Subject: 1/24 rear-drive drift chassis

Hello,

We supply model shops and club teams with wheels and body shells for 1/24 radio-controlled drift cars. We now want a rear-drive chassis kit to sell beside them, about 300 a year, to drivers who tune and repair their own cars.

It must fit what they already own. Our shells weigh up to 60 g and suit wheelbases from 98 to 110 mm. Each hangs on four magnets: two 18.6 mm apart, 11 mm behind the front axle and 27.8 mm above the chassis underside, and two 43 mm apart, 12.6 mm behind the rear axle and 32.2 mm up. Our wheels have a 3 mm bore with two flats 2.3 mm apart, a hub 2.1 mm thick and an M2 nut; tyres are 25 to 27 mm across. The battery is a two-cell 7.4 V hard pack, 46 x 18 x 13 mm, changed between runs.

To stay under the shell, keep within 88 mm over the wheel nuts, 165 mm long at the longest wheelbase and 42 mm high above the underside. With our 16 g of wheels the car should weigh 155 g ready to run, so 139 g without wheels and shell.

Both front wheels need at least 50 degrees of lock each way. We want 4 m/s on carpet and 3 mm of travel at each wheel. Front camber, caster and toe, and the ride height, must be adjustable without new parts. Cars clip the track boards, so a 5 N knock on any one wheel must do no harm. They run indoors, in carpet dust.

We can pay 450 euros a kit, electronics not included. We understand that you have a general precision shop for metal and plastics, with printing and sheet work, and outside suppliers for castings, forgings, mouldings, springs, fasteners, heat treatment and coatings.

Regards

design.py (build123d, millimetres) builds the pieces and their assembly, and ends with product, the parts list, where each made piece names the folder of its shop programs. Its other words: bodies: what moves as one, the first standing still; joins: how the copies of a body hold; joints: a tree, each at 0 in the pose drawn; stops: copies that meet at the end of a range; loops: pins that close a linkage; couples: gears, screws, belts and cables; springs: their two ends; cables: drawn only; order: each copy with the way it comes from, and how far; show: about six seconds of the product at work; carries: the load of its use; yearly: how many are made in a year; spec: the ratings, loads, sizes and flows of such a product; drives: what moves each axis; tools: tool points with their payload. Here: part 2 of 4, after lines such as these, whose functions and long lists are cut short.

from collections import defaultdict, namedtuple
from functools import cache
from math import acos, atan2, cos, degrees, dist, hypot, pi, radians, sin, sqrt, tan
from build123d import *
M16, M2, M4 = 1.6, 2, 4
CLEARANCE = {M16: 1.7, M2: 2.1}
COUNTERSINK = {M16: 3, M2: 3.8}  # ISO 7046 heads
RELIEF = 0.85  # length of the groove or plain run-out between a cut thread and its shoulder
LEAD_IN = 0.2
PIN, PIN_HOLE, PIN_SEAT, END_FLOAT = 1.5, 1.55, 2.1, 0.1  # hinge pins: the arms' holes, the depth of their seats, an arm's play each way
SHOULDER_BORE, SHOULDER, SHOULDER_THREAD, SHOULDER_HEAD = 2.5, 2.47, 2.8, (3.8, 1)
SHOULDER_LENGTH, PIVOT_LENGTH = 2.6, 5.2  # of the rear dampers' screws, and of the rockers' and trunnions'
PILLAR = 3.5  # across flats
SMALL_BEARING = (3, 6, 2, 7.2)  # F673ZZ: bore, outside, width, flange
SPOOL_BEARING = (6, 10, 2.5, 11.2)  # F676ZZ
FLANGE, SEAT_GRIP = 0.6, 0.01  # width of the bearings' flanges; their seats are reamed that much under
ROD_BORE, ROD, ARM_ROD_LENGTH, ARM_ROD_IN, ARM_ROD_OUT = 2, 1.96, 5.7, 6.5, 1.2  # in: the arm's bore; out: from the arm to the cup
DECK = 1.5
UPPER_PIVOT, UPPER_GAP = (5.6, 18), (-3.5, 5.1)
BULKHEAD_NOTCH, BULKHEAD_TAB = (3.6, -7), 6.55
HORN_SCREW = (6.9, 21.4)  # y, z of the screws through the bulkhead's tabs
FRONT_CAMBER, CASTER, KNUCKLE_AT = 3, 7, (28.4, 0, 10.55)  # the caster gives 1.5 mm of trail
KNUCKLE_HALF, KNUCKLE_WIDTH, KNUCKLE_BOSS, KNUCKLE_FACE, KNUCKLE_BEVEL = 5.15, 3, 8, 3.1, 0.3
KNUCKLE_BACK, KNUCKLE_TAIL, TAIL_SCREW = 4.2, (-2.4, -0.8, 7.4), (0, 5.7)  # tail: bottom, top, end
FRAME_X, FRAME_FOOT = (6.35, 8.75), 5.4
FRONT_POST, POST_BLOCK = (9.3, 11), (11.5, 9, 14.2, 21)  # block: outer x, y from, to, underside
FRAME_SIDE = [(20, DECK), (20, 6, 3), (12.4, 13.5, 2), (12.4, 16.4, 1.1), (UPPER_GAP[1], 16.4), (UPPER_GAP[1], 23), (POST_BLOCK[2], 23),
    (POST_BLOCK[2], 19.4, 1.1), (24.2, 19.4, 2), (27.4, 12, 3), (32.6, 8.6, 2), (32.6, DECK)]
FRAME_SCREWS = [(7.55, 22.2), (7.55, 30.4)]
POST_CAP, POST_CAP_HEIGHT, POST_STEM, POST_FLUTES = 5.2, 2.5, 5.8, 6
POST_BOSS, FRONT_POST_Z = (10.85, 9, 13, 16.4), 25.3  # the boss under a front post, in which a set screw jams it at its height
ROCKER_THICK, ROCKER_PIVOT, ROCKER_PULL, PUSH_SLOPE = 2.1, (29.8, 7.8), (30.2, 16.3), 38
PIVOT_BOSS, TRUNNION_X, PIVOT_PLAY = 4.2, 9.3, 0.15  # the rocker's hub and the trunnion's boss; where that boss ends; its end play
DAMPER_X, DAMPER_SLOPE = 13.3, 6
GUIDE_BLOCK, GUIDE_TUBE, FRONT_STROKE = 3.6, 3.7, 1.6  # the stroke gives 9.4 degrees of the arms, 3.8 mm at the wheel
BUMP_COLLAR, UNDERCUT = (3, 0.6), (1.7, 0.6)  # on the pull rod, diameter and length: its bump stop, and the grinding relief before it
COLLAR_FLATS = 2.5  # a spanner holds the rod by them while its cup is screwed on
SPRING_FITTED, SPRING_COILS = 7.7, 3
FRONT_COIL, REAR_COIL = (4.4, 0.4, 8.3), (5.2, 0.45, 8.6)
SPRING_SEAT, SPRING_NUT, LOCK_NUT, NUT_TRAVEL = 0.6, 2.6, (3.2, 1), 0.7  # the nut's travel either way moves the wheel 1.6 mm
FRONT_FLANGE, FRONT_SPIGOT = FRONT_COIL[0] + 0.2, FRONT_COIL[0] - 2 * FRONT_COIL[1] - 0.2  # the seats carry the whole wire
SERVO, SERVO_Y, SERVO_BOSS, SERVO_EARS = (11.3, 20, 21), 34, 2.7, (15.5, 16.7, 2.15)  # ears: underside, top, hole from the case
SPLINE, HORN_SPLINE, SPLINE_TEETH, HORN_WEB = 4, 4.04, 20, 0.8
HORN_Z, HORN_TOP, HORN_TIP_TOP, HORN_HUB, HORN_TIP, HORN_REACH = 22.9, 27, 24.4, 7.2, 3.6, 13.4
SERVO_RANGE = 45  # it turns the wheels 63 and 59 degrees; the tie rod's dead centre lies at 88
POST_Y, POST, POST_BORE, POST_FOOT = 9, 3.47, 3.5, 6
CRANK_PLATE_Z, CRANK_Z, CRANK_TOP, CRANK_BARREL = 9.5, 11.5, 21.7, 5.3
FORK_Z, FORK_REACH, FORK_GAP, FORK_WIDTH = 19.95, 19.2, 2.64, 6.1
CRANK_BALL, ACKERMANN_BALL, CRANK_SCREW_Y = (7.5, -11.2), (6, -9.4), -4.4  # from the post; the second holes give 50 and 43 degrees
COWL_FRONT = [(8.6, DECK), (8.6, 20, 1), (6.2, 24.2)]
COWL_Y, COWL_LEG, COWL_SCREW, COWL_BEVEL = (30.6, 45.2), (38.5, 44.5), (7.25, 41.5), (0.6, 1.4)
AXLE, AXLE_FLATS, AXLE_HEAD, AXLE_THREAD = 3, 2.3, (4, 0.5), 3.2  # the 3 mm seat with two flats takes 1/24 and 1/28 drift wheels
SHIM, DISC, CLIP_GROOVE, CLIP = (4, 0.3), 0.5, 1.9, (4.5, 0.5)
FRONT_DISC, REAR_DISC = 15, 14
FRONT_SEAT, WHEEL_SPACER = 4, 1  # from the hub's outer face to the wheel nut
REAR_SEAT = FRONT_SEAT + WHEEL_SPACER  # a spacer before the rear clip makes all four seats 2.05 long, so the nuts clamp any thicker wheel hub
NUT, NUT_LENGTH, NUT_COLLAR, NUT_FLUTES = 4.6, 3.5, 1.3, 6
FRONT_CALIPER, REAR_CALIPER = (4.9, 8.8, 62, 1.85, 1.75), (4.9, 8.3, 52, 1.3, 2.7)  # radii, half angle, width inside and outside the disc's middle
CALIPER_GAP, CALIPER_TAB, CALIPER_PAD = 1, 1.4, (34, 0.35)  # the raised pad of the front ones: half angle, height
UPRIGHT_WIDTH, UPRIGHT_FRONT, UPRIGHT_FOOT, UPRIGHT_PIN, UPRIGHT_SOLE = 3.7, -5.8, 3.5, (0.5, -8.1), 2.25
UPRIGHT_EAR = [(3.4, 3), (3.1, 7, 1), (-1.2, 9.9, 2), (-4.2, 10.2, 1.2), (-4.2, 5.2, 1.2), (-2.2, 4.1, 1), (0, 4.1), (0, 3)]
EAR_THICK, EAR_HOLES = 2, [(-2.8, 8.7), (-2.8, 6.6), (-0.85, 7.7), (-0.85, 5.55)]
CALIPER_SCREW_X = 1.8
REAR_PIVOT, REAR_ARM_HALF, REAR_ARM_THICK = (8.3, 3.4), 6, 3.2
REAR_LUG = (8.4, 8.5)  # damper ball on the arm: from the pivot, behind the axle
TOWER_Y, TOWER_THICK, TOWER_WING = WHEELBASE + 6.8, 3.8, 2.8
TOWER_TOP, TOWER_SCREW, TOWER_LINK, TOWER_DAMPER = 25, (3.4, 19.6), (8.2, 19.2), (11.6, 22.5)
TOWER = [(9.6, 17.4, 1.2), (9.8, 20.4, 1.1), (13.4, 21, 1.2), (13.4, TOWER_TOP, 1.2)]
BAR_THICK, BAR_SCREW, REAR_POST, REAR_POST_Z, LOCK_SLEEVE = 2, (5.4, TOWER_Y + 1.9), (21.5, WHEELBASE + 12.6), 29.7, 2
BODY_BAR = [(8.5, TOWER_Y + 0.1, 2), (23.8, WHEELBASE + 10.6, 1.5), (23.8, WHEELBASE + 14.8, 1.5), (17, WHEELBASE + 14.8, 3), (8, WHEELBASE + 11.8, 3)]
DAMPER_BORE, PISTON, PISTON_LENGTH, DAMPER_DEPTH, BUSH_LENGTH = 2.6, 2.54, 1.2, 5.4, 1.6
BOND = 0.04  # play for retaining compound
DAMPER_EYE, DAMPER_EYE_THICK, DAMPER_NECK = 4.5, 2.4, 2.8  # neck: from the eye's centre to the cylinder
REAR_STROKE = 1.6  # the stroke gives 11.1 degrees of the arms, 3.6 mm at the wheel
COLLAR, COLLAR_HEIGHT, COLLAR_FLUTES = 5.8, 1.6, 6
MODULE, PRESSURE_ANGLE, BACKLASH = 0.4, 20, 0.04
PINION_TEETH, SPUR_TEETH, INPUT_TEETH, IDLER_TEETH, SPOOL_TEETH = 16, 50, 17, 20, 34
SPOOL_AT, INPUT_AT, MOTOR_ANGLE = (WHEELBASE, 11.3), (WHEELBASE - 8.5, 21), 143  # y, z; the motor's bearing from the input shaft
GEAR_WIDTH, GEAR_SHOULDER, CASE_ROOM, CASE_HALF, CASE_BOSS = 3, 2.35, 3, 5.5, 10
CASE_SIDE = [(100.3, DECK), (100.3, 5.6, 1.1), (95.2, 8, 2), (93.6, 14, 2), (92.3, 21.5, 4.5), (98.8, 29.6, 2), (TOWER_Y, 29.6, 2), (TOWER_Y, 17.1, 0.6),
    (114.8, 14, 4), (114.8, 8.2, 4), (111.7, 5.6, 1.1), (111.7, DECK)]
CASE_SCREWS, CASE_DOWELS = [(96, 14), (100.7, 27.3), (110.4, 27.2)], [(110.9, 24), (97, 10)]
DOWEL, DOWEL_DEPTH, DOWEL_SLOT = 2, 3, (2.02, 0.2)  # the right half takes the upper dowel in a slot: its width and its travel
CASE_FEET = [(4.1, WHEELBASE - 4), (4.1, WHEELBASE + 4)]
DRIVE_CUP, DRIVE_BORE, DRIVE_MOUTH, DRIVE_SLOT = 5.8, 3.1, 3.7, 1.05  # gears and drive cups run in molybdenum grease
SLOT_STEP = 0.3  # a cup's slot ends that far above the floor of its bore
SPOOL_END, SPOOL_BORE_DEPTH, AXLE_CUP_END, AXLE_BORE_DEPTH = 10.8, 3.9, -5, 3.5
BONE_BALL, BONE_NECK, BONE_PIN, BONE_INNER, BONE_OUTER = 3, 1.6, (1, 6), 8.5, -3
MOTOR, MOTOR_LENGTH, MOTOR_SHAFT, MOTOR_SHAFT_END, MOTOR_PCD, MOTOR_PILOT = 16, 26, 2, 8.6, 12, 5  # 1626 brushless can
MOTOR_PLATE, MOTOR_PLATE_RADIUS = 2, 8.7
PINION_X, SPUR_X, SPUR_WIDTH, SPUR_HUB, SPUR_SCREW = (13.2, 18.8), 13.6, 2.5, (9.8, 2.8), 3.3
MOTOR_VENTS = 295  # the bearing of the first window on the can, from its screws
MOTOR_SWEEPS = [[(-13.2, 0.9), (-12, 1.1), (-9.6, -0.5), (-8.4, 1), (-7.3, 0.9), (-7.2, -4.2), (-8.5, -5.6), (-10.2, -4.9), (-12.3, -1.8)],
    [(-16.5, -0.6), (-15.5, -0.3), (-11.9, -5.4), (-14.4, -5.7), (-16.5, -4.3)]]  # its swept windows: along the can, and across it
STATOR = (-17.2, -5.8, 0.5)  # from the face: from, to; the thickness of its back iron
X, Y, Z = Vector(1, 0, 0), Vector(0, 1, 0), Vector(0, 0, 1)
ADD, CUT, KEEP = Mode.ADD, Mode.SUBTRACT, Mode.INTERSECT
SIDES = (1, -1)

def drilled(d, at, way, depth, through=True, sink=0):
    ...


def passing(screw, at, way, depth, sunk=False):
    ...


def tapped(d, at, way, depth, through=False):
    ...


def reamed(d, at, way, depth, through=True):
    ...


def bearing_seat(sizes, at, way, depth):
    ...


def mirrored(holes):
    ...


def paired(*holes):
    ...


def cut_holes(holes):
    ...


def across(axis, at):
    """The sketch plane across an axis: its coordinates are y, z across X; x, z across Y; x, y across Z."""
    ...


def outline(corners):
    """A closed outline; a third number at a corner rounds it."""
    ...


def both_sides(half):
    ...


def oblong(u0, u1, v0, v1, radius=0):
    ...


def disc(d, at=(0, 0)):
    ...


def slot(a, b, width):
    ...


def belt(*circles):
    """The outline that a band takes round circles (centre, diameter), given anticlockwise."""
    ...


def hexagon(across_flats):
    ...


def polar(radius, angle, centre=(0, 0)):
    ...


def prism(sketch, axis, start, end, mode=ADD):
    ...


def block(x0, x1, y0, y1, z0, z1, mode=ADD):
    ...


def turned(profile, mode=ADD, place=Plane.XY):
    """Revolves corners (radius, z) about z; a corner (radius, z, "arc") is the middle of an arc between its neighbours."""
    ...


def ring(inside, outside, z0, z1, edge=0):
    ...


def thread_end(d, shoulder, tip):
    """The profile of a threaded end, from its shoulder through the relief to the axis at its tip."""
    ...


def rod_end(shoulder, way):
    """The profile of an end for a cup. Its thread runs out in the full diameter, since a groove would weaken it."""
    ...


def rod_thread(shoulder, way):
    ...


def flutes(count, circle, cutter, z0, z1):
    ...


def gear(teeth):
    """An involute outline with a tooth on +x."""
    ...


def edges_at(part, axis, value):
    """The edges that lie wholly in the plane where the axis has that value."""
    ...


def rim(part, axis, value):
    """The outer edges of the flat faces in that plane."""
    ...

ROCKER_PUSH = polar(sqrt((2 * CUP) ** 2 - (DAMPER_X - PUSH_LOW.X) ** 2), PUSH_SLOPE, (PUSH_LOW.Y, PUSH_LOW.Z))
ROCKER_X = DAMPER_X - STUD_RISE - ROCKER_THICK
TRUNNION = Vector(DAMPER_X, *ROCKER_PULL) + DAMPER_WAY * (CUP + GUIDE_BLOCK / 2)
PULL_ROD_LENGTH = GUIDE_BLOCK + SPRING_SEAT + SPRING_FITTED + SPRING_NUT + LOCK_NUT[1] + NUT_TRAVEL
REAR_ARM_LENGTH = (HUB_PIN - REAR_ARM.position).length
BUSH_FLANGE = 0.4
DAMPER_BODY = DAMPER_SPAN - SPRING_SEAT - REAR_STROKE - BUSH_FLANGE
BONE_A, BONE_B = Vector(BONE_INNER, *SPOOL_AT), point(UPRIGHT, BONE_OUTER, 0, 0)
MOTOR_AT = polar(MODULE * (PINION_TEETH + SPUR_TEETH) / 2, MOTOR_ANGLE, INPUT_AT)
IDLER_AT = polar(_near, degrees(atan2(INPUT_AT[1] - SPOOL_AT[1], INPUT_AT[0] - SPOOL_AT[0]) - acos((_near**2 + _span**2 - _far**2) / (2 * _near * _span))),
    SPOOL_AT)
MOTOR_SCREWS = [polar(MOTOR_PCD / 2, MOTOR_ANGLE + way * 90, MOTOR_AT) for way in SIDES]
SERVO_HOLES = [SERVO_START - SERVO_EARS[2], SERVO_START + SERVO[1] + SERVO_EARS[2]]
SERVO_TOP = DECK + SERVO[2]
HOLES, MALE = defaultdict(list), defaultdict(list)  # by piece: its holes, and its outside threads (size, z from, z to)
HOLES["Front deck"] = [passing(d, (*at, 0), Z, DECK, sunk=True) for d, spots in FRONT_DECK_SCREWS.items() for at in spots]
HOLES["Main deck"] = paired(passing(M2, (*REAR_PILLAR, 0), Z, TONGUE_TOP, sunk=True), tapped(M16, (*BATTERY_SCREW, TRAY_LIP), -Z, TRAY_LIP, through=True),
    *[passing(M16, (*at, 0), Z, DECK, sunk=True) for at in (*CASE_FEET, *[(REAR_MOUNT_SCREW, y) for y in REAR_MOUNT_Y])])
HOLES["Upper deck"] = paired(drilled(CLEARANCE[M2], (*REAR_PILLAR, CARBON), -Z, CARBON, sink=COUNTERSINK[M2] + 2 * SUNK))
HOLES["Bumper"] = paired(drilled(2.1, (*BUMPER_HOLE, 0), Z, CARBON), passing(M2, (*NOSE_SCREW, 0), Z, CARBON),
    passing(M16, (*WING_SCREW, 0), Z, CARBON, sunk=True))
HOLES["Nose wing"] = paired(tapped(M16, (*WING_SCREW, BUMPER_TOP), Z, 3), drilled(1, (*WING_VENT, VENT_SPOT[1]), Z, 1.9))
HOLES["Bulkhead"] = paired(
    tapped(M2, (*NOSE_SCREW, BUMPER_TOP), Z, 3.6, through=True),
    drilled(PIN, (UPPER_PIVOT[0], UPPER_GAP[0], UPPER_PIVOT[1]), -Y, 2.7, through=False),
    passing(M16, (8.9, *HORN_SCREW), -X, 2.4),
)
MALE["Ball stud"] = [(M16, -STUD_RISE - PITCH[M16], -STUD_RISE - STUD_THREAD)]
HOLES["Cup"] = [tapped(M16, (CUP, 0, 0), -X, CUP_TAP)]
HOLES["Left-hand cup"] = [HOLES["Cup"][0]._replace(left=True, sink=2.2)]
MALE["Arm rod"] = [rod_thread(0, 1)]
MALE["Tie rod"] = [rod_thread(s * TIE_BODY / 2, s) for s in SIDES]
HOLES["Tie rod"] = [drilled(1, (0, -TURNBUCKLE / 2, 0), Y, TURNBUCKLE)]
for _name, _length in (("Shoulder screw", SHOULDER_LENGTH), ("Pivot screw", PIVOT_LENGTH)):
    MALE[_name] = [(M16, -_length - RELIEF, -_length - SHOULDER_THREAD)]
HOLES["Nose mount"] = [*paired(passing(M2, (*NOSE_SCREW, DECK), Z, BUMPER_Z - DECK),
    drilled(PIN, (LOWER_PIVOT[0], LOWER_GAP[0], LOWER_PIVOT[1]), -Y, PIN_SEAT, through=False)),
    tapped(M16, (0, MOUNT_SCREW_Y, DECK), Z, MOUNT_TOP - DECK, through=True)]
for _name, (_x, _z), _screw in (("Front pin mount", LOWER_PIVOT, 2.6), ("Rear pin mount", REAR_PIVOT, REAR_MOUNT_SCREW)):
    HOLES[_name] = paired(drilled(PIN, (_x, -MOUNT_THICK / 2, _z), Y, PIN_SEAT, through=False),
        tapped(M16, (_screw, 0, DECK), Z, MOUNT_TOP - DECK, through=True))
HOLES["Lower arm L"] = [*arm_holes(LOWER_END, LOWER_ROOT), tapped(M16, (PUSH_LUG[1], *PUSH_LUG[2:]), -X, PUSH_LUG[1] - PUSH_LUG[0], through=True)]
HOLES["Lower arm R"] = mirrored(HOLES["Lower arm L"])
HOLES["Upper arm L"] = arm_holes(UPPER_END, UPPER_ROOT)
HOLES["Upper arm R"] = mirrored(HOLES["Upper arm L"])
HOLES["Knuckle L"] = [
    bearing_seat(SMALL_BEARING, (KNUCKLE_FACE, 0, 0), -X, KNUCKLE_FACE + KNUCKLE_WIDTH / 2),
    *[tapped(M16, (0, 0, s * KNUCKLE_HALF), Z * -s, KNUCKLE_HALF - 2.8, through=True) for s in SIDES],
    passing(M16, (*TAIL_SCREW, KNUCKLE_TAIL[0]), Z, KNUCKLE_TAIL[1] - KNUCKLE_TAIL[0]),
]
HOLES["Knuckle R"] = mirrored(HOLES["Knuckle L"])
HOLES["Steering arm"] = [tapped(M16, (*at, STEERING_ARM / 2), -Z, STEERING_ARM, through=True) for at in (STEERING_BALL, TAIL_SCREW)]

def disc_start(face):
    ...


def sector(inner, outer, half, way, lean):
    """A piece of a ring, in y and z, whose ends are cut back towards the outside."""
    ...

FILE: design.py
def caliper_body(sizes, rotor, face, way, lean=0, pad=None):
    """A dummy caliper about the axle (x), astride the disc; way is 1 behind the axle and -1 before it."""
    (inner, outer, half, inside, outside), middle = sizes, disc_start(face) + DISC / 2
    flank = middle + outside - (pad[1] if pad else 0)
    with BuildPart() as caliper:
        prism(sector(inner, outer, half, way, lean), "X", middle - inside, flank)
        chamfer(rim(caliper, "X", flank), 0.35)
        if pad:
            prism(sector(inner + 0.8, outer - 0.8, pad[0], way, lean), "X", flank, middle + outside)
        prism(disc(rotor + 0.6), "X", middle - CALIPER_GAP / 2, middle + CALIPER_GAP / 2, CUT)
        for s in SIDES:  # windows in the bridge
            prism(slot((middle, s * 1.2), (middle, s * 3.6), CALIPER_GAP + 0.1), "Y", *sorted((way * 5.5, way * 10)), CUT)
    return caliper.part


HOLES["Front caliper L"] = [passing(M16, (*TAIL_SCREW, KNUCKLE_TAIL[0] - CALIPER_TAB), Z, CALIPER_TAB)]
HOLES["Front caliper R"] = mirrored(HOLES["Front caliper L"])


@cache
def make_front_caliper_l():
    with BuildPart() as caliper:
        add(caliper_body(FRONT_CALIPER, FRONT_DISC, KNUCKLE_FACE, 1, CASTER, CALIPER_PAD))
        prism(outline([(2.6, KNUCKLE_BACK + 0.05), (2.6, KNUCKLE_TAIL[2]), (-1.6, KNUCKLE_TAIL[2], 1.2), (-1.6, KNUCKLE_BACK + 0.05)]), "Z",
            KNUCKLE_TAIL[0] - CALIPER_TAB, KNUCKLE_TAIL[0])
        prism(outline([(KNUCKLE_BACK, KNUCKLE_TAIL[0] - 0.4), (KNUCKLE_BACK + 0.4, KNUCKLE_TAIL[0]), (KNUCKLE_BACK, KNUCKLE_TAIL[0])]), "X", -2, 2.4, CUT)
        cut_holes(HOLES["Front caliper L"])
    return caliper.part


@cache
def make_front_caliper_r():
    return mirror(make_front_caliper_l(), Plane.YZ)


HOLES["Side frame L"] = [
    *[tapped(M16, (x, y, DECK), Z, 3) for x, y in FRAME_SCREWS],
    drilled(PIN, (UPPER_PIVOT[0], UPPER_GAP[1], UPPER_PIVOT[1]), Y, 3, through=False),
    tapped(M16, (BULKHEAD_TAB - 0.05, *HORN_SCREW), -X, BULKHEAD_TAB - 0.05 - BULKHEAD_NOTCH[0], through=True),
    tapped(M2, (*FRONT_POST, 23), -Z, 23 - POST_BOSS[3], through=True),
    tapped(M16, (FRAME_X[1], *ROCKER_PIVOT), -X, SHOULDER_THREAD, through=True),
    reamed(SHOULDER_BORE, (TRUNNION_X, TRUNNION.Y, TRUNNION.Z), -X, PIVOT_LENGTH - PIVOT_PLAY),
]
HOLES["Side frame R"] = mirrored(HOLES["Side frame L"])


@cache
def make_side_frame_l():
    """Carries the upper hinge pin, the body post, the damper's trunnion and the rocker."""
    outer, start, end, underside = POST_BLOCK
    with BuildPart() as side:
        prism(outline(FRAME_SIDE), "X", FRAME_X[1] - SHOULDER_THREAD, FRAME_X[1])
        prism(oblong(0, ROCKER_PIVOT[0] - 2.5, FRAME_FOOT, 30, 2.1), "X", 0, FRAME_X[0],
            CUT)  # it stays thicker at its foot and round the rocker's screw
        prism(disc(PIVOT_BOSS, (TRUNNION.Y, TRUNNION.Z)), "X", TRUNNION_X - PIVOT_LENGTH + PIVOT_PLAY, TRUNNION_X)
        block(BULKHEAD_NOTCH[0], FRAME_X[0], UPPER_GAP[1], start, 16.4, 23)
        block(FRAME_X[1], outer, start, end, underside, 23)
        chamfer(edges_at(side, "X", outer).group_by(Axis.Z)[-1], 0.5)
        prism(oblong(*POST_BOSS[1:], underside + 1, 0.8), "X", FRAME_X[1], POST_BOSS[0])
        prism(oblong(2, start - 0.2, 19.8, 26, 1.1), "X", BULKHEAD_TAB - 0.05, 10, CUT)  # the bulkhead's tab lies here
        prism(outline([(BULKHEAD_TAB - 0.85, 5), (BULKHEAD_TAB, 5), (BULKHEAD_TAB, 5.85)]), "Z", 19.8, 24, CUT)  # clears the root of the tab
        prism(oblong(FRAME_SIDE[0][0], FRAME_SIDE[-1][0], DECK, FRAME_FOOT), "X", FRAME_X[1], FRAME_X[1] + 0.4)  # foot
        prism(outline([(21.8, 7.4, 1.1), (25.8, 7.4, 1.1), (24.8, 12.4, 1.1), (23.4, 14.6, 1.1), (14.6, 14.6, 1.1)]), "X", *FRAME_X, CUT)
        cut_holes(HOLES["Side frame L"])
    return side.part


@cache
def make_side_frame_r():
    return mirror(make_side_frame_l(), Plane.YZ)


ROCKER_HUB = FRAME_X[1] + PIVOT_LENGTH - PIVOT_PLAY / 2
HOLES["Rocker L"] = [reamed(SHOULDER_BORE, (ROCKER_HUB, *ROCKER_PIVOT), -X, ROCKER_HUB - ROCKER_X),
    *[tapped(M16, (ROCKER_X + ROCKER_THICK, *at), -X, ROCKER_THICK, through=True) for at in (ROCKER_PUSH, ROCKER_PULL)]]
HOLES["Rocker R"] = mirrored(HOLES["Rocker L"])


@cache
def make_rocker_l():
    """Its greased hub reaches past the plane of its two balls, so that they don't cock it."""
    with BuildPart() as rocker:
        prism(belt((ROCKER_PIVOT, PIVOT_BOSS), (ROCKER_PULL, 3.4), (ROCKER_PUSH, 3.4)), "X", ROCKER_X, ROCKER_X + ROCKER_THICK)
        prism(disc(PIVOT_BOSS, ROCKER_PIVOT), "X", ROCKER_X, ROCKER_HUB)
        cut_holes(HOLES["Rocker L"])
    return rocker.part


@cache
def make_rocker_r():
    return mirror(make_rocker_l(), Plane.YZ)


GUIDE_END = GUIDE_BLOCK / 2 + SPRING_SEAT + GUIDE_TUBE
GUIDE_ARM = DAMPER_X - TRUNNION_X - PIVOT_PLAY / 2
HOLES["Damper guide"] = [reamed(ROD_BORE, (0, 0, GUIDE_END), -Z, GUIDE_END + GUIDE_BLOCK / 2),
    tapped(M16, (-GUIDE_ARM, 0, 0), X, GUIDE_ARM - 0.5, through=True)]


@cache
def make_damper_guide():
    """The front damper's body, which swings on a pivot screw; the origin is where its axis crosses the rod's.
    Silicone damping grease of 5 Pa s between rod and bore gives a third of critical damping."""
    h, flange, tube = GUIDE_BLOCK / 2, FRONT_FLANGE / 2, FRONT_SPIGOT / 2
    with BuildPart() as guide:
        prism(outline([(-GUIDE_ARM, -h), (h, -h, 1.5), (h, h, 1.5), (-GUIDE_ARM, h)]), "Z", -h, h)
        turned([(0, h), (flange, h), (flange, h + SPRING_SEAT), (tube, h + SPRING_SEAT), (tube, GUIDE_END), (0, GUIDE_END)])
        cut_holes(HOLES["Damper guide"])
    return guide.part


PULL_ROD_SLIDE = GUIDE_BLOCK + SPRING_SEAT + GUIDE_TUBE + FRONT_STROKE
PULL_ROD_SHOULDER = PULL_ROD_SLIDE + BUMP_COLLAR[1]
MALE["Pull rod"] = [rod_thread(RELIEF, -1), (M16, PULL_ROD_SHOULDER + RELIEF, PULL_ROD_LENGTH)]


@cache
def make_pull_rod():
    """Its collar meets the guide at full bump, wherever the spring nut is set."""
    collar, neck, shank_end = BUMP_COLLAR[0] / 2, UNDERCUT[0] / 2, PULL_ROD_SLIDE - UNDERCUT[1]
    with BuildPart() as rod:
        turned([*reversed(rod_end(RELIEF, -1)), (ROD / 2, RELIEF), (ROD / 2, shank_end), (neck, shank_end), (neck, PULL_ROD_SLIDE), (collar, PULL_ROD_SLIDE),
            (collar, PULL_ROD_SHOULDER), *thread_end(M16, PULL_ROD_SHOULDER, PULL_ROD_LENGTH)])
        for s in SIDES:
            prism(oblong(-collar, collar, s * COLLAR_FLATS / 2, s * 2 * collar), "Z", PULL_ROD_SLIDE, PULL_ROD_SHOULDER, CUT)
    return rod.part


NUT_SPIGOT = SPRING_FITTED - GUIDE_TUBE - FRONT_STROKE - BUMP_COLLAR[1] - NUT_TRAVEL
HOLES["Spring nut"] = [tapped(M16, (0, 0, SPRING_NUT), -Z, SPRING_NUT + NUT_SPIGOT, through=True)]


@cache
def make_spring_nut():
    """Seats the front spring and sets the ride height. A thin nut locks it."""
    flange, spigot = FRONT_FLANGE / 2, FRONT_SPIGOT / 2
    with BuildPart() as nut:
        turned([(0, -NUT_SPIGOT), (spigot - LEAD_IN, -NUT_SPIGOT), (spigot, LEAD_IN - NUT_SPIGOT), (spigot, 0), (flange, 0), (flange, 0.9), (0, 0.9)])
        prism(hexagon(LOCK_NUT[0]), "Z", 0.9, SPRING_NUT)
        cut_holes(HOLES["Spring nut"])
    return nut.part


def coil(outside, wire):
    with BuildPart() as spring:
        ring(outside - 2 * wire, outside, 0, SPRING_FITTED)
    return spring.part


@cache
def make_front_spring():
    return coil(*FRONT_COIL[:2])


@cache
def make_rear_spring():
    return coil(*REAR_COIL[:2])


MALE["Body post"] = [(M2, -RELIEF, -POST_STEM)]


@cache
def make_body_post():
    """A domed steel cap, on which a magnet of the body shell sticks."""
    r, h = POST_CAP / 2, POST_CAP_HEIGHT
    with BuildPart() as post:
        turned([(0, h), (r - 1.4, h), (r - 0.55, h - 0.25, "arc"), (r, h - 0.95), (r, 0.2), (r - 0.2, 0), *thread_end(M2, 0, -POST_STEM)])
        flutes(POST_FLUTES, POST_CAP + 1.6, 2.1, 0, h)
    return post.part


# ================================================================ steering
HOLES["Steering post"] = [tapped(M2, (0, 0, DECK), Z, 4), tapped(M2, (0, 0, CRANK_TOP + 0.1), -Z, 4.6)]


@cache
def make_steering_post():
    seat, top = CRANK_PLATE_Z - 0.05, CRANK_TOP + 0.1
    with BuildPart() as post:
        turned([(0, DECK), (POST_FOOT / 2 - 0.2, DECK), (POST_FOOT / 2, DECK + 0.2), (POST_FOOT / 2, seat), (POST / 2, seat), (POST / 2, top - 0.15),
            (POST / 2 - 0.15, top), (0, top)])
        cut_holes(HOLES["Steering post"])
    return post.part


HOLES["Bellcrank"] = [reamed(POST_BORE, (0, 0, CRANK_TOP), -Z, CRANK_TOP - CRANK_Z), tapped(M16, (0, CRANK_SCREW_Y, CRANK_Z), Z, 2.4, through=True)]


@cache
def make_bellcrank():
    """A barrel on the steering post, with a fork for the horn's ball and a foot for the steering plate."""
    w, gap = FORK_WIDTH / 2, FORK_GAP / 2
    with BuildPart() as crank:
        prism(disc(CRANK_BARREL), "Z", CRANK_Z, CRANK_TOP)
        prism(outline(both_sides([(1.5, 0), (1.5, 6.5, 2), (w, 10.5, 2), (w, FORK_REACH)])), "Z", FORK_Z, CRANK_TOP)
        prism(disc(2 * FORK_REACH), "Z", CRANK_Z, CRANK_TOP, KEEP)  # the tips just clear the servo; at the horn's stops the ball is 1 mm inside them
        prism(slot((0, SERVO_Y - POST_Y - HORN_REACH - 0.4), (0, FORK_REACH + 2), 2 * gap), "Z", FORK_Z, CRANK_TOP, CUT)
        prism(slot((0, 0), (0, CRANK_SCREW_Y), 3.4), "Z", CRANK_Z, CRANK_Z + 2.4)
        cut_holes(HOLES["Bellcrank"])
    return crank.part


HOLES["Steering plate"] = [reamed(POST_BORE, (0, 0, CRANK_PLATE_Z), Z, CRANK_Z - CRANK_PLATE_Z),
    passing(M16, (0, CRANK_SCREW_Y, CRANK_PLATE_Z), Z, CRANK_Z - CRANK_PLATE_Z, sunk=True),
    *paired(*[tapped(M16, (*at, CRANK_PLATE_Z), Z, CRANK_Z - CRANK_PLATE_Z, through=True) for at in (CRANK_BALL, ACKERMANN_BALL)])]


@cache
def make_steering_plate():
    x, y = CRANK_BALL
    with BuildPart() as plate:
        prism(belt(((0, 0), 6), ((-x, y), 3.4), ((x, y), 3.4)), "Z", CRANK_PLATE_Z, CRANK_Z)
        prism(outline(both_sides([(x - 1, y - 2), (2, y + 3, 2)])), "Z", CRANK_PLATE_Z, CRANK_Z, CUT)
        cut_holes(HOLES["Steering plate"])
    return plate.part


def spline_corners(d):
    return [polar(d / 2 - 0.2 * (k % 2), 180 * k / SPLINE_TEETH) for k in range(2 * SPLINE_TEETH)]


HOLES["Servo horn"] = [passing(M2, (0, 0, HORN_TOP), -Z, HORN_WEB), tapped(M16, (0, -HORN_REACH, HORN_Z), Z, 2.6, through=True)]
HORN_CORNER, CORNER = (HORN_TIP / 2 - 0.9, -HORN_REACH - 1.1), 1.8  # the centre and the diameter of a corner at its tip
HORN_FLANK = degrees(atan2(HORN_CORNER[1], HORN_CORNER[0]) + acos((HORN_HUB - CORNER) / 2 / hypot(*HORN_CORNER)))  # the way its left flank faces


@cache
def make_servo_horn():
    """It tapers and slopes from the hub to the tip, under which hangs its ball."""
    with BuildPart() as horn:
        prism(belt(((0, 0), HORN_HUB), ((-HORN_CORNER[0], HORN_CORNER[1]), CORNER), (HORN_CORNER, CORNER)), "Z", HORN_Z, HORN_TOP)
        prism(outline([(-2.6, HORN_TOP), (-HORN_REACH - 2.2, HORN_TIP_TOP), (-HORN_REACH - 2.2, HORN_TOP)]), "X", -4, 4, CUT)
        chamfer(ShapeList(e for e in horn.edges() if min(v.Z for v in e.vertices()) > HORN_Z + 1 and abs(e.center().X) + abs(e.center().Y + 2.6) > 0.1), 0.35)
        prism(slot((0, -4.6), (0, -9.2), 1.1), "Z", HORN_Z, HORN_TOP, CUT)
        cut_holes(HOLES["Servo horn"])
        prism(outline(spline_corners(HORN_SPLINE)), "Z", HORN_Z, HORN_TOP - HORN_WEB, CUT)  # the servo's 20-tooth spline
    return horn.part


HOLES["Servo cowl"] = paired(tapped(M16, (*COWL_SCREW, DECK), Z, 3))


@cache
def make_servo_cowl():
    """A cover astride the servo, which wraps round behind the horn. Its two ears stop the horn at full lock."""
    half, roof, recess, (front, rear), top = SERVO[0] / 2 + 0.15, SERVO_TOP - SERVO_BOSS + 0.15, SERVO[0] / 2 + 0.35, COWL_Y, COWL_FRONT[-1][1]
    flank = polar(HORN_HUB / 2 + 0.01, HORN_FLANK + SERVO_RANGE, (0, SERVO_Y))
    with BuildPart() as cowl:
        prism(outline(both_sides(COWL_FRONT)), "Y", *COWL_Y)
        prism(outline([(front, 19), (front, top - 0.4), (front + 2.2, top - 0.4), (front + 4.2, 22.3, 2.1), (COWL_LEG[0], top), (rear, top), (rear, 17.5),
            (COWL_LEG[1], 15, 2), (COWL_LEG[1], DECK), (COWL_LEG[0], DECK), (COWL_LEG[0], 14, 2)]), "X", -9, 9, KEEP)
        block(-half, half, 30, 50, 0, roof, CUT)
        prism(disc(2 * recess, (0, SERVO_Y)), "Z", roof, 25, CUT)
        bevel = outline([(recess, top - COWL_BEVEL[1]), (recess + COWL_BEVEL[0], top), (recess, top)])
        revolve(across("Y", SERVO_Y) * bevel, Axis((0, SERVO_Y, 0), Z), 180, mode=CUT)
        prism(outline(both_sides([flank, polar(10, HORN_FLANK + SERVO_RANGE - 90, flank)])), "Z", 17, 25, CUT)  # the ears' faces
        cut_holes(HOLES["Servo cowl"])
    return cowl.part


# ================================================================ hubs
def clip_start(face, seat):
    return disc_start(face) + DISC + seat - FRONT_SEAT + 0.05


def axle_outboard(face, seat):
    """The profile from the outer bearing on: clip groove, wheel seat and thread."""
    r, groove = AXLE / 2, clip_start(face, seat) - 0.02
    return [(r, groove), (CLIP_GROOVE / 2, groove), (CLIP_GROOVE / 2, groove + CLIP[1] + 0.05), (r, groove + CLIP[1] + 0.05), (r, face + seat),
        *thread_end(M2, face + seat, face + seat + AXLE_THREAD)]


def axle_flats(face, seat):
    for s in SIDES:
        prism(oblong(-2, 2, s * AXLE_FLATS / 2, s * 2), "Z", disc_start(face) - 0.1, face + seat, CUT)


MALE["Front axle"] = [(M2, KNUCKLE_FACE + FRONT_SEAT + RELIEF, KNUCKLE_FACE + FRONT_SEAT + AXLE_THREAD)]


@cache
def make_front_axle():
    under = -KNUCKLE_WIDTH / 2 - FLANGE - 0.03
    with BuildPart() as axle:
        turned([(0, under - AXLE_HEAD[1]), (AXLE_HEAD[0] / 2, under - AXLE_HEAD[1]), (AXLE_HEAD[0] / 2, under), (AXLE / 2, under),
            *axle_outboard(KNUCKLE_FACE, FRONT_SEAT)])
        axle_flats(KNUCKLE_FACE, FRONT_SEAT)
    return axle.part


MALE["Rear axle"] = [(M2, UPRIGHT_WIDTH + REAR_SEAT + RELIEF, UPRIGHT_WIDTH + REAR_SEAT + AXLE_THREAD)]


def drive_socket(mouth, depth):
    """The bore, the lead-in and the slot of a drive cup, from its mouth."""
    z, way = sorted((mouth, mouth + depth)), depth / abs(depth)
    prism(disc(DRIVE_BORE), "Z", *z, CUT)
    turned([(0, mouth), (DRIVE_MOUTH / 2, mouth), (0, mouth + way * DRIVE_MOUTH / 2)], CUT)
    prism(oblong(-3, 3, -DRIVE_SLOT / 2, DRIVE_SLOT / 2), "Z", *sorted((mouth, mouth + depth - way * SLOT_STEP)), CUT)


@cache
def make_rear_axle():
    under, r = -FLANGE - 0.03, DRIVE_CUP / 2
    with BuildPart() as axle:
        turned([(0, AXLE_CUP_END), (r - LEAD_IN, AXLE_CUP_END), (r, AXLE_CUP_END + LEAD_IN), (r, under - 0.2), (AXLE_HEAD[0] / 2, under - 0.2),
            (AXLE_HEAD[0] / 2, under), (AXLE / 2, under), *axle_outboard(UPRIGHT_WIDTH, REAR_SEAT)])
        axle_flats(UPRIGHT_WIDTH, REAR_SEAT)
        drive_socket(AXLE_CUP_END, AXLE_BORE_DEPTH)
    return axle.part


def disc_holes(d):
    return [polar(d / 2 - inset, 30 * k + turn) for k in range(12) for inset, turn in ((1.2, 0), (2.7, 15))]


def brake_disc(d):
    with BuildPart() as rotor:
        prism(disc(d), "Z", 0, DISC)
        with BuildSketch():
            Circle(AXLE / 2 + 0.1)
            Rectangle(2 * AXLE, AXLE_FLATS + 0.2, mode=KEEP)
            with Locations(*disc_holes(d)):
                Circle(0.4)
        extrude(amount=DISC, mode=CUT)
    return rotor.part


@cache
def make_front_disc():
    return brake_disc(FRONT_DISC)


@cache
def make_rear_disc():
    return brake_disc(REAR_DISC)


HOLES["Wheel nut"] = [tapped(M2, (0, 0, NUT_LENGTH), -Z, NUT_LENGTH, through=True)]


@cache
def make_wheel_nut():
    r = NUT / 2
    with BuildPart() as nut:
        turned([(0, 0), (r - 0.15, 0), (r, 0.15), (r, NUT_LENGTH - 1.1), (r - 0.55, NUT_LENGTH), (0, NUT_LENGTH)])
        flutes(NUT_FLUTES, NUT + 0.9, 1.6, NUT_COLLAR, NUT_LENGTH)
        cut_holes(HOLES["Wheel nut"])
    return nut.part


# ================================================================ rear suspension
HOLES["Upright L"] = [
    bearing_seat(SMALL_BEARING, (UPRIGHT_WIDTH, 0, 0), -X, UPRIGHT_WIDTH),
    drilled(PIN, (UPRIGHT_PIN[0], -UPRIGHT_FOOT, UPRIGHT_PIN[1]), Y, 2 * UPRIGHT_FOOT),
    tapped(M16, (CALIPER_SCREW_X, UPRIGHT_FRONT, 0), Y, -UPRIGHT_FRONT - 2.8, through=True),
    *[tapped(M16, (x, 0, z), Y, EAR_THICK, through=True) for x, z in EAR_HOLES],
]
HOLES["Upright R"] = mirrored(HOLES["Upright L"])


@cache
def make_upright_l():
    """The origin is on the axle, at the inner face. The ear gives four places for the camber link's ball."""
    foot, (x, z) = UPRIGHT_FOOT, UPRIGHT_PIN
    with BuildPart() as upright:
        prism(outline([(-foot, z), (foot, z), (foot, -4), (4.2, -2, 2), (4.2, 4.2, 4), (-3, 4.2, 3), (UPRIGHT_FRONT, 1.6), (UPRIGHT_FRONT, -1.6),
            (-foot, -3.6)]), "X", 0, UPRIGHT_WIDTH)
        prism(outline([(x + 1.5, z), (UPRIGHT_WIDTH, z), (UPRIGHT_WIDTH, -4.2), (x + 1.5, -5.6, 1.1)]), "Y", -foot, foot, CUT)
        prism(outline([(x - 1.5, z - UPRIGHT_SOLE, 0.7), (x + 1.5, z - UPRIGHT_SOLE, 0.7), (x + 1.5, z + 2.2), (0, z + 2.2), (x - 1.5, z + 1, 1)]), "Y", -foot,
            foot)
        prism(outline(UPRIGHT_EAR), "Y", 0, EAR_THICK)
        cut_holes(HOLES["Upright L"])
    return upright.part


@cache
def make_upright_r():
    return mirror(make_upright_l(), Plane.YZ)


HOLES["Rear caliper"] = [passing(M16, (CALIPER_SCREW_X, UPRIGHT_FRONT - CALIPER_TAB, 0), Y, CALIPER_TAB)]


@cache
def make_rear_caliper():
    with BuildPart() as caliper:
        add(caliper_body(REAR_CALIPER, REAR_DISC, UPRIGHT_WIDTH, -1))
        prism(oblong(-10, 0, -10, 10), "X", 0, UPRIGHT_WIDTH + 0.02, CUT)
        prism(outline([(UPRIGHT_WIDTH + 0.5, -2), (UPRIGHT_WIDTH + 0.5, 2), (-0.2, 2, 1.8), (-0.2, -2, 1.8)]), "Y", UPRIGHT_FRONT - CALIPER_TAB, UPRIGHT_FRONT)
        cut_holes(HOLES["Rear caliper"])
    return caliper.part


HOLES["Rear arm"] = [*[drilled(PIN_HOLE, (x, -REAR_ARM_HALF, 0), Y, 2 * REAR_ARM_HALF) for x in (0, REAR_ARM_LENGTH)], tapped(M16, (*REAR_LUG, 0), -Y, 2.6)]


@cache
def make_rear_arm():
    """An H between two hinge pins, with a lug for the damper behind it. One piece fits both sides."""
    h, half, length, (lug, lug_end) = REAR_ARM_THICK / 2, REAR_ARM_HALF, REAR_ARM_LENGTH, REAR_LUG
    with BuildPart() as arm:
        prism(slot((0, 0), (length, 0), REAR_ARM_THICK), "Y", -half, half)
        prism(outline([(lug - 3, half), (lug + 3, half), (lug + 1.7, lug_end), (lug - 1.7, lug_end)]), "Z", -h, h)
        prism(oblong(length - 3.2, length + 5, -UPRIGHT_FOOT - END_FLOAT, UPRIGHT_FOOT + END_FLOAT, 1.1), "Z", -h, h, CUT)
        prism(oblong(2.4, length - 5.2, -3.9, 3.9, 1.6), "Z", -h, h, CUT)
        cut_holes(HOLES["Rear arm"])
    return arm.part


HOLES["Tower"] = paired(
    passing(M16, (TOWER_SCREW[0], TOWER_Y, TOWER_SCREW[1]), Y, TOWER_THICK),
    *[tapped(M16, (x, TOWER_Y, z), Y, TOWER_WING, through=True) for x, z in (TOWER_LINK, TOWER_DAMPER)],
    tapped(M16, (*BAR_SCREW, TOWER_TOP), -Z, 2.8),
)


@cache
def make_tower():
    with BuildPart() as tower:
        prism(outline(both_sides(TOWER)), "Y", TOWER_Y, TOWER_Y + TOWER_WING)
        prism(outline(both_sides([(5.6, TOWER[0][1]), (7.4, 22.4), (7.4, TOWER_TOP)])), "Y", TOWER_Y, TOWER_Y + TOWER_THICK)
        cut_holes(HOLES["Tower"])
    return tower.part


HOLES["Body bar"] = paired(passing(M16, (*BAR_SCREW, 0), Z, BAR_THICK), tapped(M2, (*REAR_POST, 0), Z, BAR_THICK, through=True))


@cache
def make_body_bar():
    with BuildPart() as bar:
        prism(outline(both_sides(BODY_BAR)), "Z", 0, BAR_THICK)
        cut_holes(HOLES["Body bar"])
    return bar.part


MALE["Damper body"] = [(M4, RELIEF, DAMPER_BODY)]
HOLES["Damper body"] = [reamed(DAMPER_BORE, (0, 0, DAMPER_BODY), -Z, DAMPER_DEPTH, through=False),
    reamed(SHOULDER_BORE, (0, DAMPER_EYE_THICK / 2, -DAMPER_NECK), -Y, DAMPER_EYE_THICK)]


@cache
def make_damper_body():
    """The rear damper's greased cylinder. It hangs by its eye on a shoulder screw, and the spring collar runs on its M4 x 0.5 thread."""
    r, eye, end = M4 / 2, DAMPER_EYE / 2, 1
    with BuildPart() as body:
        turned([(0, -DAMPER_NECK - sqrt(eye**2 - end**2)), (end, -DAMPER_NECK - sqrt(eye**2 - end**2)), (eye, -DAMPER_NECK, "arc"),
            (r, sqrt(eye**2 - r**2) - DAMPER_NECK), (r, DAMPER_BODY - LEAD_IN), (r - LEAD_IN, DAMPER_BODY), (0, DAMPER_BODY)])
        for s in SIDES:
            prism(oblong(-3, 3, s * DAMPER_EYE_THICK / 2, s * 3), "Z", -2 * DAMPER_NECK, 0, CUT)
        cut_holes(HOLES["Damper body"])
    return body.part


HOLES["Damper bush"] = [passing(M16, (0, 0, BUSH_FLANGE), -Z, BUSH_FLANGE + BUSH_LENGTH)]


@cache
def make_damper_bush():
    r = (DAMPER_BORE - BOND) / 2
    with BuildPart() as bush:
        turned([(0, -BUSH_LENGTH), (r - 0.08, -BUSH_LENGTH), (r, 0.25 - BUSH_LENGTH), (r, 0), (M4 / 2, 0), (M4 / 2, BUSH_FLANGE), (0, BUSH_FLANGE)])
        cut_holes(HOLES["Damper bush"])
    return bush.part


PISTON_ROD = BUSH_LENGTH + BUSH_FLANGE + REAR_STROKE + SPRING_SEAT - RELIEF
MALE["Piston rod"] = [rod_thread(PISTON_ROD, 1)]


@cache
def make_piston_rod():
    with BuildPart() as rod:
        turned([(0, -PISTON_LENGTH), (PISTON / 2, -PISTON_LENGTH), (PISTON / 2, 0), (M16 / 2, 0), *rod_end(PISTON_ROD, 1)[1:]])
    return rod.part


HOLES["Spring seat"] = [passing(M16, (0, 0, SPRING_SEAT), -Z, SPRING_SEAT)]


@cache
def make_spring_seat():
    flange, spigot = REAR_COIL[0] / 2 + 0.1, REAR_COIL[0] / 2 - REAR_COIL[1] - 0.05
    with BuildPart() as seat:
        turned([(0, 0), (spigot, 0), (spigot, 0.25), (flange, 0.25), (flange, SPRING_SEAT), (0, SPRING_SEAT)])
        cut_holes(HOLES["Spring seat"])
    return seat.part


HOLES["Spring collar"] = [tapped(M4, (0, 0, COLLAR_HEIGHT), -Z, COLLAR_HEIGHT, through=True)]


@cache
def make_spring_collar():
    with BuildPart() as collar:
        ring(0, COLLAR, 0, COLLAR_HEIGHT)
        flutes(COLLAR_FLUTES, COLLAR + 1.5, 2.1, 0, COLLAR_HEIGHT)
        cut_holes(HOLES["Spring collar"])
    return collar.part

# ================================================================ drive
def case_holes(left):
    """For the left half; the right one is its mirror, with passing holes for the case screws and one round dowel hole."""
    wall = CASE_HALF - CASE_ROOM
    holes = [bearing_seat(SPOOL_BEARING, (CASE_ROOM, *SPOOL_AT), X, wall),
        bearing_seat(SMALL_BEARING, (CASE_ROOM, *IDLER_AT), X, wall + left * (CASE_BOSS - CASE_HALF))]
    holes += [bearing_seat(SMALL_BEARING, (CASE_ROOM + left * (CASE_BOSS - CASE_HALF), *INPUT_AT), X, wall)]
    holes += [reamed(DOWEL, (0, *at), X, DOWEL_DEPTH, through=False) for at in (CASE_DOWELS if left else CASE_DOWELS[1:])]
    holes += [tapped(M16, (0, *at), X, CASE_BOSS if k < 2 else CASE_HALF, through=True) if left else passing(M16, (0, *at), X, CASE_HALF) for k,
        at in enumerate(CASE_SCREWS)]
    return holes + [tapped(M16, (*at, DECK), Z, 3) for at in CASE_FEET] + [tapped(M16, (TOWER_SCREW[0], TOWER_Y, TOWER_SCREW[1]), -Y, 2.7)]


HOLES["Gearbox L"], HOLES["Gearbox R"] = case_holes(True), mirrored(case_holes(False))


def case_half():
    with BuildPart() as half:
        prism(outline(CASE_SIDE), "X", 0, CASE_HALF)
        for at, teeth in ((SPOOL_AT, SPOOL_TEETH), (IDLER_AT, IDLER_TEETH), (INPUT_AT, INPUT_TEETH)):
            prism(disc(MODULE * (teeth + 2) + 0.5, at), "X", 0, CASE_ROOM, CUT)
    return half.part


def plate_seat():
    return [(INPUT_AT, 9.8), (CASE_SCREWS[0], 4.2), (CASE_SCREWS[1], 4.2)]


@cache
def make_gearbox_l():
    """The half with the boss that carries the motor plate and the input shaft's outer bearing."""
    with BuildPart() as half:
        add(case_half())
        prism(belt(plate_seat()[0], plate_seat()[1], (polar(0.5, 0, INPUT_AT), 9.4), plate_seat()[2]), "X", CASE_HALF, CASE_BOSS)
        prism(disc(SMALL_BEARING[3] + 0.4, INPUT_AT), "X", 0, CASE_ROOM + CASE_BOSS - CASE_HALF, CUT)
        cut_holes(HOLES["Gearbox L"])
    return half.part


@cache
def make_gearbox_r():
    """The lower dowel locates it. The upper one only clocks it, in a slot that points at the lower."""
    (upper, lower), (width, travel) = CASE_DOWELS, DOWEL_SLOT
    line = degrees(atan2(upper[1] - lower[1], upper[0] - lower[0]))
    with BuildPart() as half:
        add(mirror(case_half(), Plane.YZ, mode=Mode.PRIVATE))
        prism(slot(*[polar(s * travel / 2, line, upper) for s in SIDES], width), "X", -DOWEL_DEPTH, 0, CUT)
        chamfer(edges_at(half, "X", 0).filter_by(lambda e: dist((e.center().Y, e.center().Z), upper) < width / 2 + travel), LEAD_IN)
        cut_holes(HOLES["Gearbox R"])
    return half.part


HOLES["Motor plate"] = [*[passing(M16, (MOTOR_PLATE, *at), -X, MOTOR_PLATE) for at in CASE_SCREWS[:2]], drilled(3.6, (MOTOR_PLATE, *INPUT_AT), -X, MOTOR_PLATE)]


@cache
def make_motor_plate():
    """The motor's screws and pilot lie in short slots, which set the mesh."""
    with BuildPart() as plate:
        prism(belt((MOTOR_AT, 2 * MOTOR_PLATE_RADIUS), (CASE_SCREWS[0], 4.6), (polar(1.6, -20, INPUT_AT), 6), (CASE_SCREWS[1], 4.6)), "X", 0, MOTOR_PLATE)
        for x in (0, MOTOR_PLATE):
            chamfer(rim(plate, "X", x), 0.3)
        for at, width in ((MOTOR_AT, MOTOR_PILOT + 0.1), *[(at, CLEARANCE[M16]) for at in MOTOR_SCREWS]):
            prism(slot(polar(-0.2, MOTOR_ANGLE, at), polar(0.8, MOTOR_ANGLE, at), width), "X", 0, MOTOR_PLATE, CUT)
        cut_holes(HOLES["Motor plate"])
    return plate.part


@cache
def make_spool():
    """The solid rear axle: output gear, two journals and two drive cups in one piece."""
    journal = CASE_ROOM - FLANGE + SPOOL_BEARING[2] + 0.6
    half = [(3.5, GEAR_WIDTH / 2), (3.5, GEAR_SHOULDER), (SPOOL_BEARING[0] / 2, GEAR_SHOULDER), (SPOOL_BEARING[0] / 2, journal), (DRIVE_CUP / 2, journal + 0.6),
        (DRIVE_CUP / 2, SPOOL_END - LEAD_IN), (DRIVE_CUP / 2 - LEAD_IN, SPOOL_END), (0, SPOOL_END)]
    with BuildPart() as spool:
        turned([*[(r, -z) for r, z in reversed(half)], *half])
        prism(gear(SPOOL_TEETH), "Z", -GEAR_WIDTH / 2, GEAR_WIDTH / 2)
        for s in SIDES:
            drive_socket(s * SPOOL_END, -s * SPOOL_BORE_DEPTH)
    return spool.part


SHAFT_END = 4.8  # of the idler's journals, and of the input shaft's short one


@cache
def make_idler():
    r = AXLE / 2
    half = [(2, GEAR_SHOULDER), (r, GEAR_SHOULDER), (r, SHAFT_END - LEAD_IN), (r - LEAD_IN, SHAFT_END), (0, SHAFT_END)]
    with BuildPart() as idler:
        turned([*[(x, -z) for x, z in reversed(half)], *half])
        prism(gear(IDLER_TEETH), "Z", -GEAR_WIDTH / 2, GEAR_WIDTH / 2)
    return idler.part


INPUT_START, INPUT_SHOULDER, INPUT_END, SHAFT_FLAT = -SHAFT_END, GEAR_SHOULDER + CASE_BOSS - CASE_HALF, SPUR_X + SPUR_WIDTH + SPUR_HUB[1], 0.25


@cache
def make_input_shaft():
    r = AXLE / 2
    with BuildPart() as shaft:
        turned([(0, INPUT_START), (r - LEAD_IN, INPUT_START), (r, INPUT_START + LEAD_IN), (r, -GEAR_SHOULDER), (2, -GEAR_SHOULDER), (2, INPUT_SHOULDER),
            (r, INPUT_SHOULDER), (r, INPUT_END - LEAD_IN), (r - LEAD_IN, INPUT_END), (0, INPUT_END)])
        prism(gear(INPUT_TEETH), "Z", -GEAR_WIDTH / 2, GEAR_WIDTH / 2)
        block(r - SHAFT_FLAT, 2, -2, 2, SPUR_X + SPUR_WIDTH, INPUT_END, CUT)
    return shaft.part


HOLES["Spur"] = [reamed(AXLE, (0, 0, 0), Z, SPUR_WIDTH), *[passing(M16, (0, s * SPUR_SCREW, 0), Z, SPUR_WIDTH, sunk=True) for s in SIDES]]


@cache
def make_spur():
    with BuildPart() as spur:
        prism(gear(SPUR_TEETH), "Z", 0, SPUR_WIDTH)
        cut_holes(HOLES["Spur"])
    return spur.part


HOLES["Spur hub"] = [reamed(AXLE, (0, 0, SPUR_HUB[1]), -Z, SPUR_HUB[1]),
    *[tapped(M16, (0, s * SPUR_SCREW, SPUR_HUB[1]), -Z, SPUR_HUB[1], through=True) for s in SIDES],
    tapped(M16, (SPUR_HUB[0] / 2, 0, SPUR_HUB[1] / 2), -X, SPUR_HUB[0] / 2 - 1.1, through=True)]


@cache
def make_spur_hub():
    with BuildPart() as hub:
        ring(0, SPUR_HUB[0], 0, SPUR_HUB[1], 0.25)
        cut_holes(HOLES["Spur hub"])
    return hub.part


PINION_LENGTH, PINION_TIP, PINION_SCREW = PINION_X[1] - PINION_X[0], MODULE * (PINION_TEETH + 2) / 2, 4.2
HOLES["Pinion"] = [reamed(MOTOR_SHAFT, (0, 0, PINION_LENGTH), -Z, PINION_LENGTH),
    tapped(M16, (PINION_TIP, 0, PINION_SCREW), -X, PINION_TIP - 0.5, through=True)]


@cache
def make_pinion():
    with BuildPart() as pinion:
        prism(gear(PINION_TEETH), "Z", 0, PINION_LENGTH)
        cut_holes(HOLES["Pinion"])
    return pinion.part


BONE_LENGTH = (BONE_B - BONE_A).length
HOLES["Dogbone"] = [drilled(BONE_PIN[0], (-BONE_BALL / 2, 0, z), X, BONE_BALL) for z in (0, BONE_LENGTH)]


@cache
def make_dogbone():
    r, neck, flat = BONE_BALL / 2, BONE_NECK / 2, 1.1
    end, root = sqrt(r**2 - flat**2), sqrt(r**2 - neck**2)
    with BuildPart() as bone:
        turned([(0, -flat), (end, -flat), (r, 0, "arc"), (neck, root), (neck, BONE_LENGTH - root), (r, BONE_LENGTH, "arc"), (end, BONE_LENGTH + flat),
            (0, BONE_LENGTH + flat)])
        cut_holes(HOLES["Dogbone"])
    return bone.part


# ================================================================ bought parts
def screw_shank(d, length, start=0):
    return [(d / 2, start), (d / 2, 0.12 * d - length), (0.38 * d, -length), (0, -length)]


@cache
def make_cap_screw(d, length):
    head = {M16: 3, M2: 3.8}[d] / 2
    with BuildPart() as screw:
        turned([(0, d), (head - 0.12, d), (head, d - 0.16), (head, 0), *screw_shank(d, length)])
        prism(hexagon(1.5), "Z", 0.45 * d, d, CUT)
    return screw.part


@cache
def make_sunk_screw(d, length):
    head = COUNTERSINK[d] / 2
    with BuildPart() as screw:
        turned([(0, 0), (head - 0.1, 0), (head - 0.1, -0.1), *screw_shank(d, length, d / 2 - head)])
        prism(hexagon({M16: 0.9, M2: 1.3}[d]), "Z", -0.45 * d, 0, CUT)
    return screw.part


@cache
def make_low_screw(d, length, head, height):
    with BuildPart() as screw:
        turned([(0, height), (head / 2 - 0.25, height), (head / 2, height - 0.25), (head / 2, 0), *screw_shank(d, length)])
        prism(hexagon(1.3), "Z", height - 0.7, height, CUT)
    return screw.part


@cache
def make_set_screw(d, length):
    with BuildPart() as screw:
        turned([(0, 0), *screw_shank(d, length)])
        prism(hexagon({M16: 0.7, M2: 0.9}[d]), "Z", -0.39 * length, 0, CUT)
    return screw.part


@cache
def make_threaded_rod(length):
    with BuildPart() as rod:
        turned([(0, 0), *screw_shank(M16, length)])
    return rod.part


@cache
def make_spacer(bore, outside, length):
    with BuildPart() as spacer:
        ring(bore, outside, -length / 2, length / 2)
    return spacer.part


@cache
def make_lock_nut():
    with BuildPart() as nut:
        prism(hexagon(LOCK_NUT[0]), "Z", 0, LOCK_NUT[1])
        prism(disc(M16), "Z", 0, LOCK_NUT[1], CUT)
    return nut.part


@cache
def make_grooved_pin(d, length):
    """Grooves swell its middle third, which bites into a drilled hole."""
    with BuildPart() as pin:
        ring(0, d, 0, length, d / 10)
        ring(0, d + 0.06, length / 3, 2 * length / 3)
    return pin.part


@cache
def make_pin(d, length):
    with BuildPart() as pin:
        ring(0, d, 0, length, d / 10)
    return pin.part


@cache
def make_pillar(length):
    with BuildPart() as pillar:
        prism(hexagon(PILLAR), "Z", 0, length)
        cut_holes([tapped(M2, (0, 0, 0), Z, 4.6), tapped(M2, (0, 0, length), -Z, 4.6)])
    return pillar.part


@cache
def make_wing_pillar():
    with BuildPart() as pillar:
        turned([(0, 6), (1.3, 6), (1.5, 5.8), (1.5, 0), *screw_shank(M16, 3.7)])
        cut_holes([tapped(M16, (0, 0, 6), -Z, 3)])
    return pillar.part


@cache
def make_lock_sleeve():
    with BuildPart() as sleeve:
        prism(hexagon(3), "Z", 0, LOCK_SLEEVE)
        prism(disc(M2), "Z", 0, LOCK_SLEEVE, CUT)
    return sleeve.part


@cache
def make_bearing_inner(sizes):
    with BuildPart() as inner:
        ring(sizes[0], sizes[0] + 1.2, FLANGE - sizes[2], FLANGE)
    return inner.part


@cache
def make_bearing_outer(sizes):
    """With its shields. The flange stands on z = 0."""
    bore, outside, width, flange = sizes
    shield, race, end = bore / 2 + 0.65, outside / 2 - 0.45, FLANGE - width
    with BuildPart() as outer:
        turned([(shield, end + 0.1), (race, end + 0.1), (race, end), (outside / 2 - 0.1, end), (outside / 2, end + 0.1), (outside / 2, 0), (flange / 2, 0),
            (flange / 2, FLANGE), (race, FLANGE), (race, FLANGE - 0.1), (shield, FLANGE - 0.1)])
    return outer.part


@cache
def make_shim():
    with BuildPart() as shim:
        ring(AXLE + 0.05, SHIM[0], 0, SHIM[1])
    return shim.part


@cache
def make_clip():
    with BuildPart() as clip:
        ring(CLIP_GROOVE, CLIP[0], 0, CLIP[1])
        block(0, 3, -0.8, 0.8, 0, CLIP[1], CUT)
    return clip.part


@cache
def make_servo_case():
    """The origin is under the output shaft."""
    width, length, height = SERVO
    low, high, reach = SERVO_EARS
    with BuildPart() as case:
        prism(oblong(-width / 2, width / 2, -width / 2, length - width / 2, 0.6), "Z", 0, height - SERVO_BOSS)
        chamfer(rim(case, "Z", height - SERVO_BOSS), 0.3)
        turned([(0, 1), (width / 2 - 0.02, 1), (width / 2 - 0.02, height - 0.4), (width / 2 - 0.4, height), (0, height)])
        prism(oblong(-2.6, 2.6, -width / 2 - reach - 1.9, length - width / 2 + reach + 1.9, 1), "Z", low - DECK, high - DECK)
        cut_holes([drilled(CLEARANCE[M2], (0, y - SERVO_Y, high - DECK), -Z, high - low) for y in SERVO_HOLES])
        prism(disc(9), "Z", height - 2, height, CUT)
    return case.part


SPLINE_TOP = HORN_TOP - HORN_WEB - 0.2 - DECK


@cache
def make_servo_output():
    top = SPLINE_TOP
    with BuildPart() as output:
        turned([(0, SERVO[2] - 1.95), (4.45, SERVO[2] - 1.95), (4.45, SERVO[2] + 0.1), (2.6, SERVO[2] + 0.1), (2.6, HORN_Z - DECK), (0, HORN_Z - DECK)])
        prism(outline(spline_corners(SPLINE)), "Z", HORN_Z - DECK, top)
        cut_holes([tapped(M2, (0, 0, top), -Z, 3.6)])
    return output.part


@cache
def make_motor_can():
    """Its face lies on z = 0, and the shaft comes out towards +z."""
    r, length = MOTOR / 2, MOTOR_LENGTH
    with BuildPart() as can:
        turned([(0, -length), (r - 0.4, -length), (r, 0.4 - length), (r, -0.3), (r - 0.3, 0), (MOTOR_PILOT / 2, 0), (MOTOR_PILOT / 2, 1), (0, 1)])
        for k in range(8):  # cooling flutes
            prism(disc(6, polar(r + 2.7, MOTOR_VENTS + 45 * k + 12)), "Z", -length, 0, CUT)
        prism(disc(MOTOR - 2.4), "Z", 4.4 - length, -3.4, CUT)
        for angle, along, size in [*[(MOTOR_VENTS + 120 * k + 8, 6.6 - length, (3.2, 6.6)) for k in range(3)],
            *[(MOTOR_VENTS + 60 * k - 16, -2.9, (4.4, 1.2)) for k in range(6)]]:  # windows and vents
            with BuildSketch(Plane(Vector(*polar(r, angle), along), x_dir=Z, z_dir=Vector(*polar(1, angle)))):
                RectangleRounded(*size, 0.55)
            extrude(amount=-min(size[1], 2.4) * 0.95, mode=CUT)
        for k in range(3):
            facing = Vector(*polar(1, MOTOR_VENTS + 120 * k + 8))
            for corners in MOTOR_SWEEPS:
                extrude(Plane(facing * r, x_dir=Z, z_dir=facing) * outline(corners), amount=-5, dir=facing, mode=CUT)
        turned([(0, 1), (MOTOR_SHAFT / 2 + 0.03, 1), (MOTOR_SHAFT / 2 + 0.03, -3), (3.2, -3), (3.2, -21), (MOTOR_SHAFT / 2 + 0.03, -21),
            (MOTOR_SHAFT / 2 + 0.03, -24.5), (0, -24.5)], CUT)
        cut_holes([tapped(M16, (s * MOTOR_PCD / 2, 0, 0), -Z, 2.6) for s in SIDES])
    return can.part


@cache
def make_motor_stator():
    with BuildPart() as stator:
        ring(MOTOR - 2.4 - 2 * STATOR[2], MOTOR - 2.4, *STATOR[:2])
    return stator.part


@cache
def make_motor_windings():
    with BuildPart() as windings:
        ring(6.4, MOTOR - 2.4, 4.4 - MOTOR_LENGTH, -3.4)
        add(make_motor_stator(), mode=CUT)
    return windings.part


@cache
def make_motor_rotor():
    r = MOTOR_SHAFT / 2
    with BuildPart() as rotor:
        turned([(0, -24.4), (r, -24.4), (r, -20.95), (3, -20.95), (3, -3.05), (r, -3.05), (r, MOTOR_SHAFT_END), (0, MOTOR_SHAFT_END)])
        block(r - SHAFT_FLAT, 2, -2, 2, 4, MOTOR_SHAFT_END, CUT)
    return rotor.part
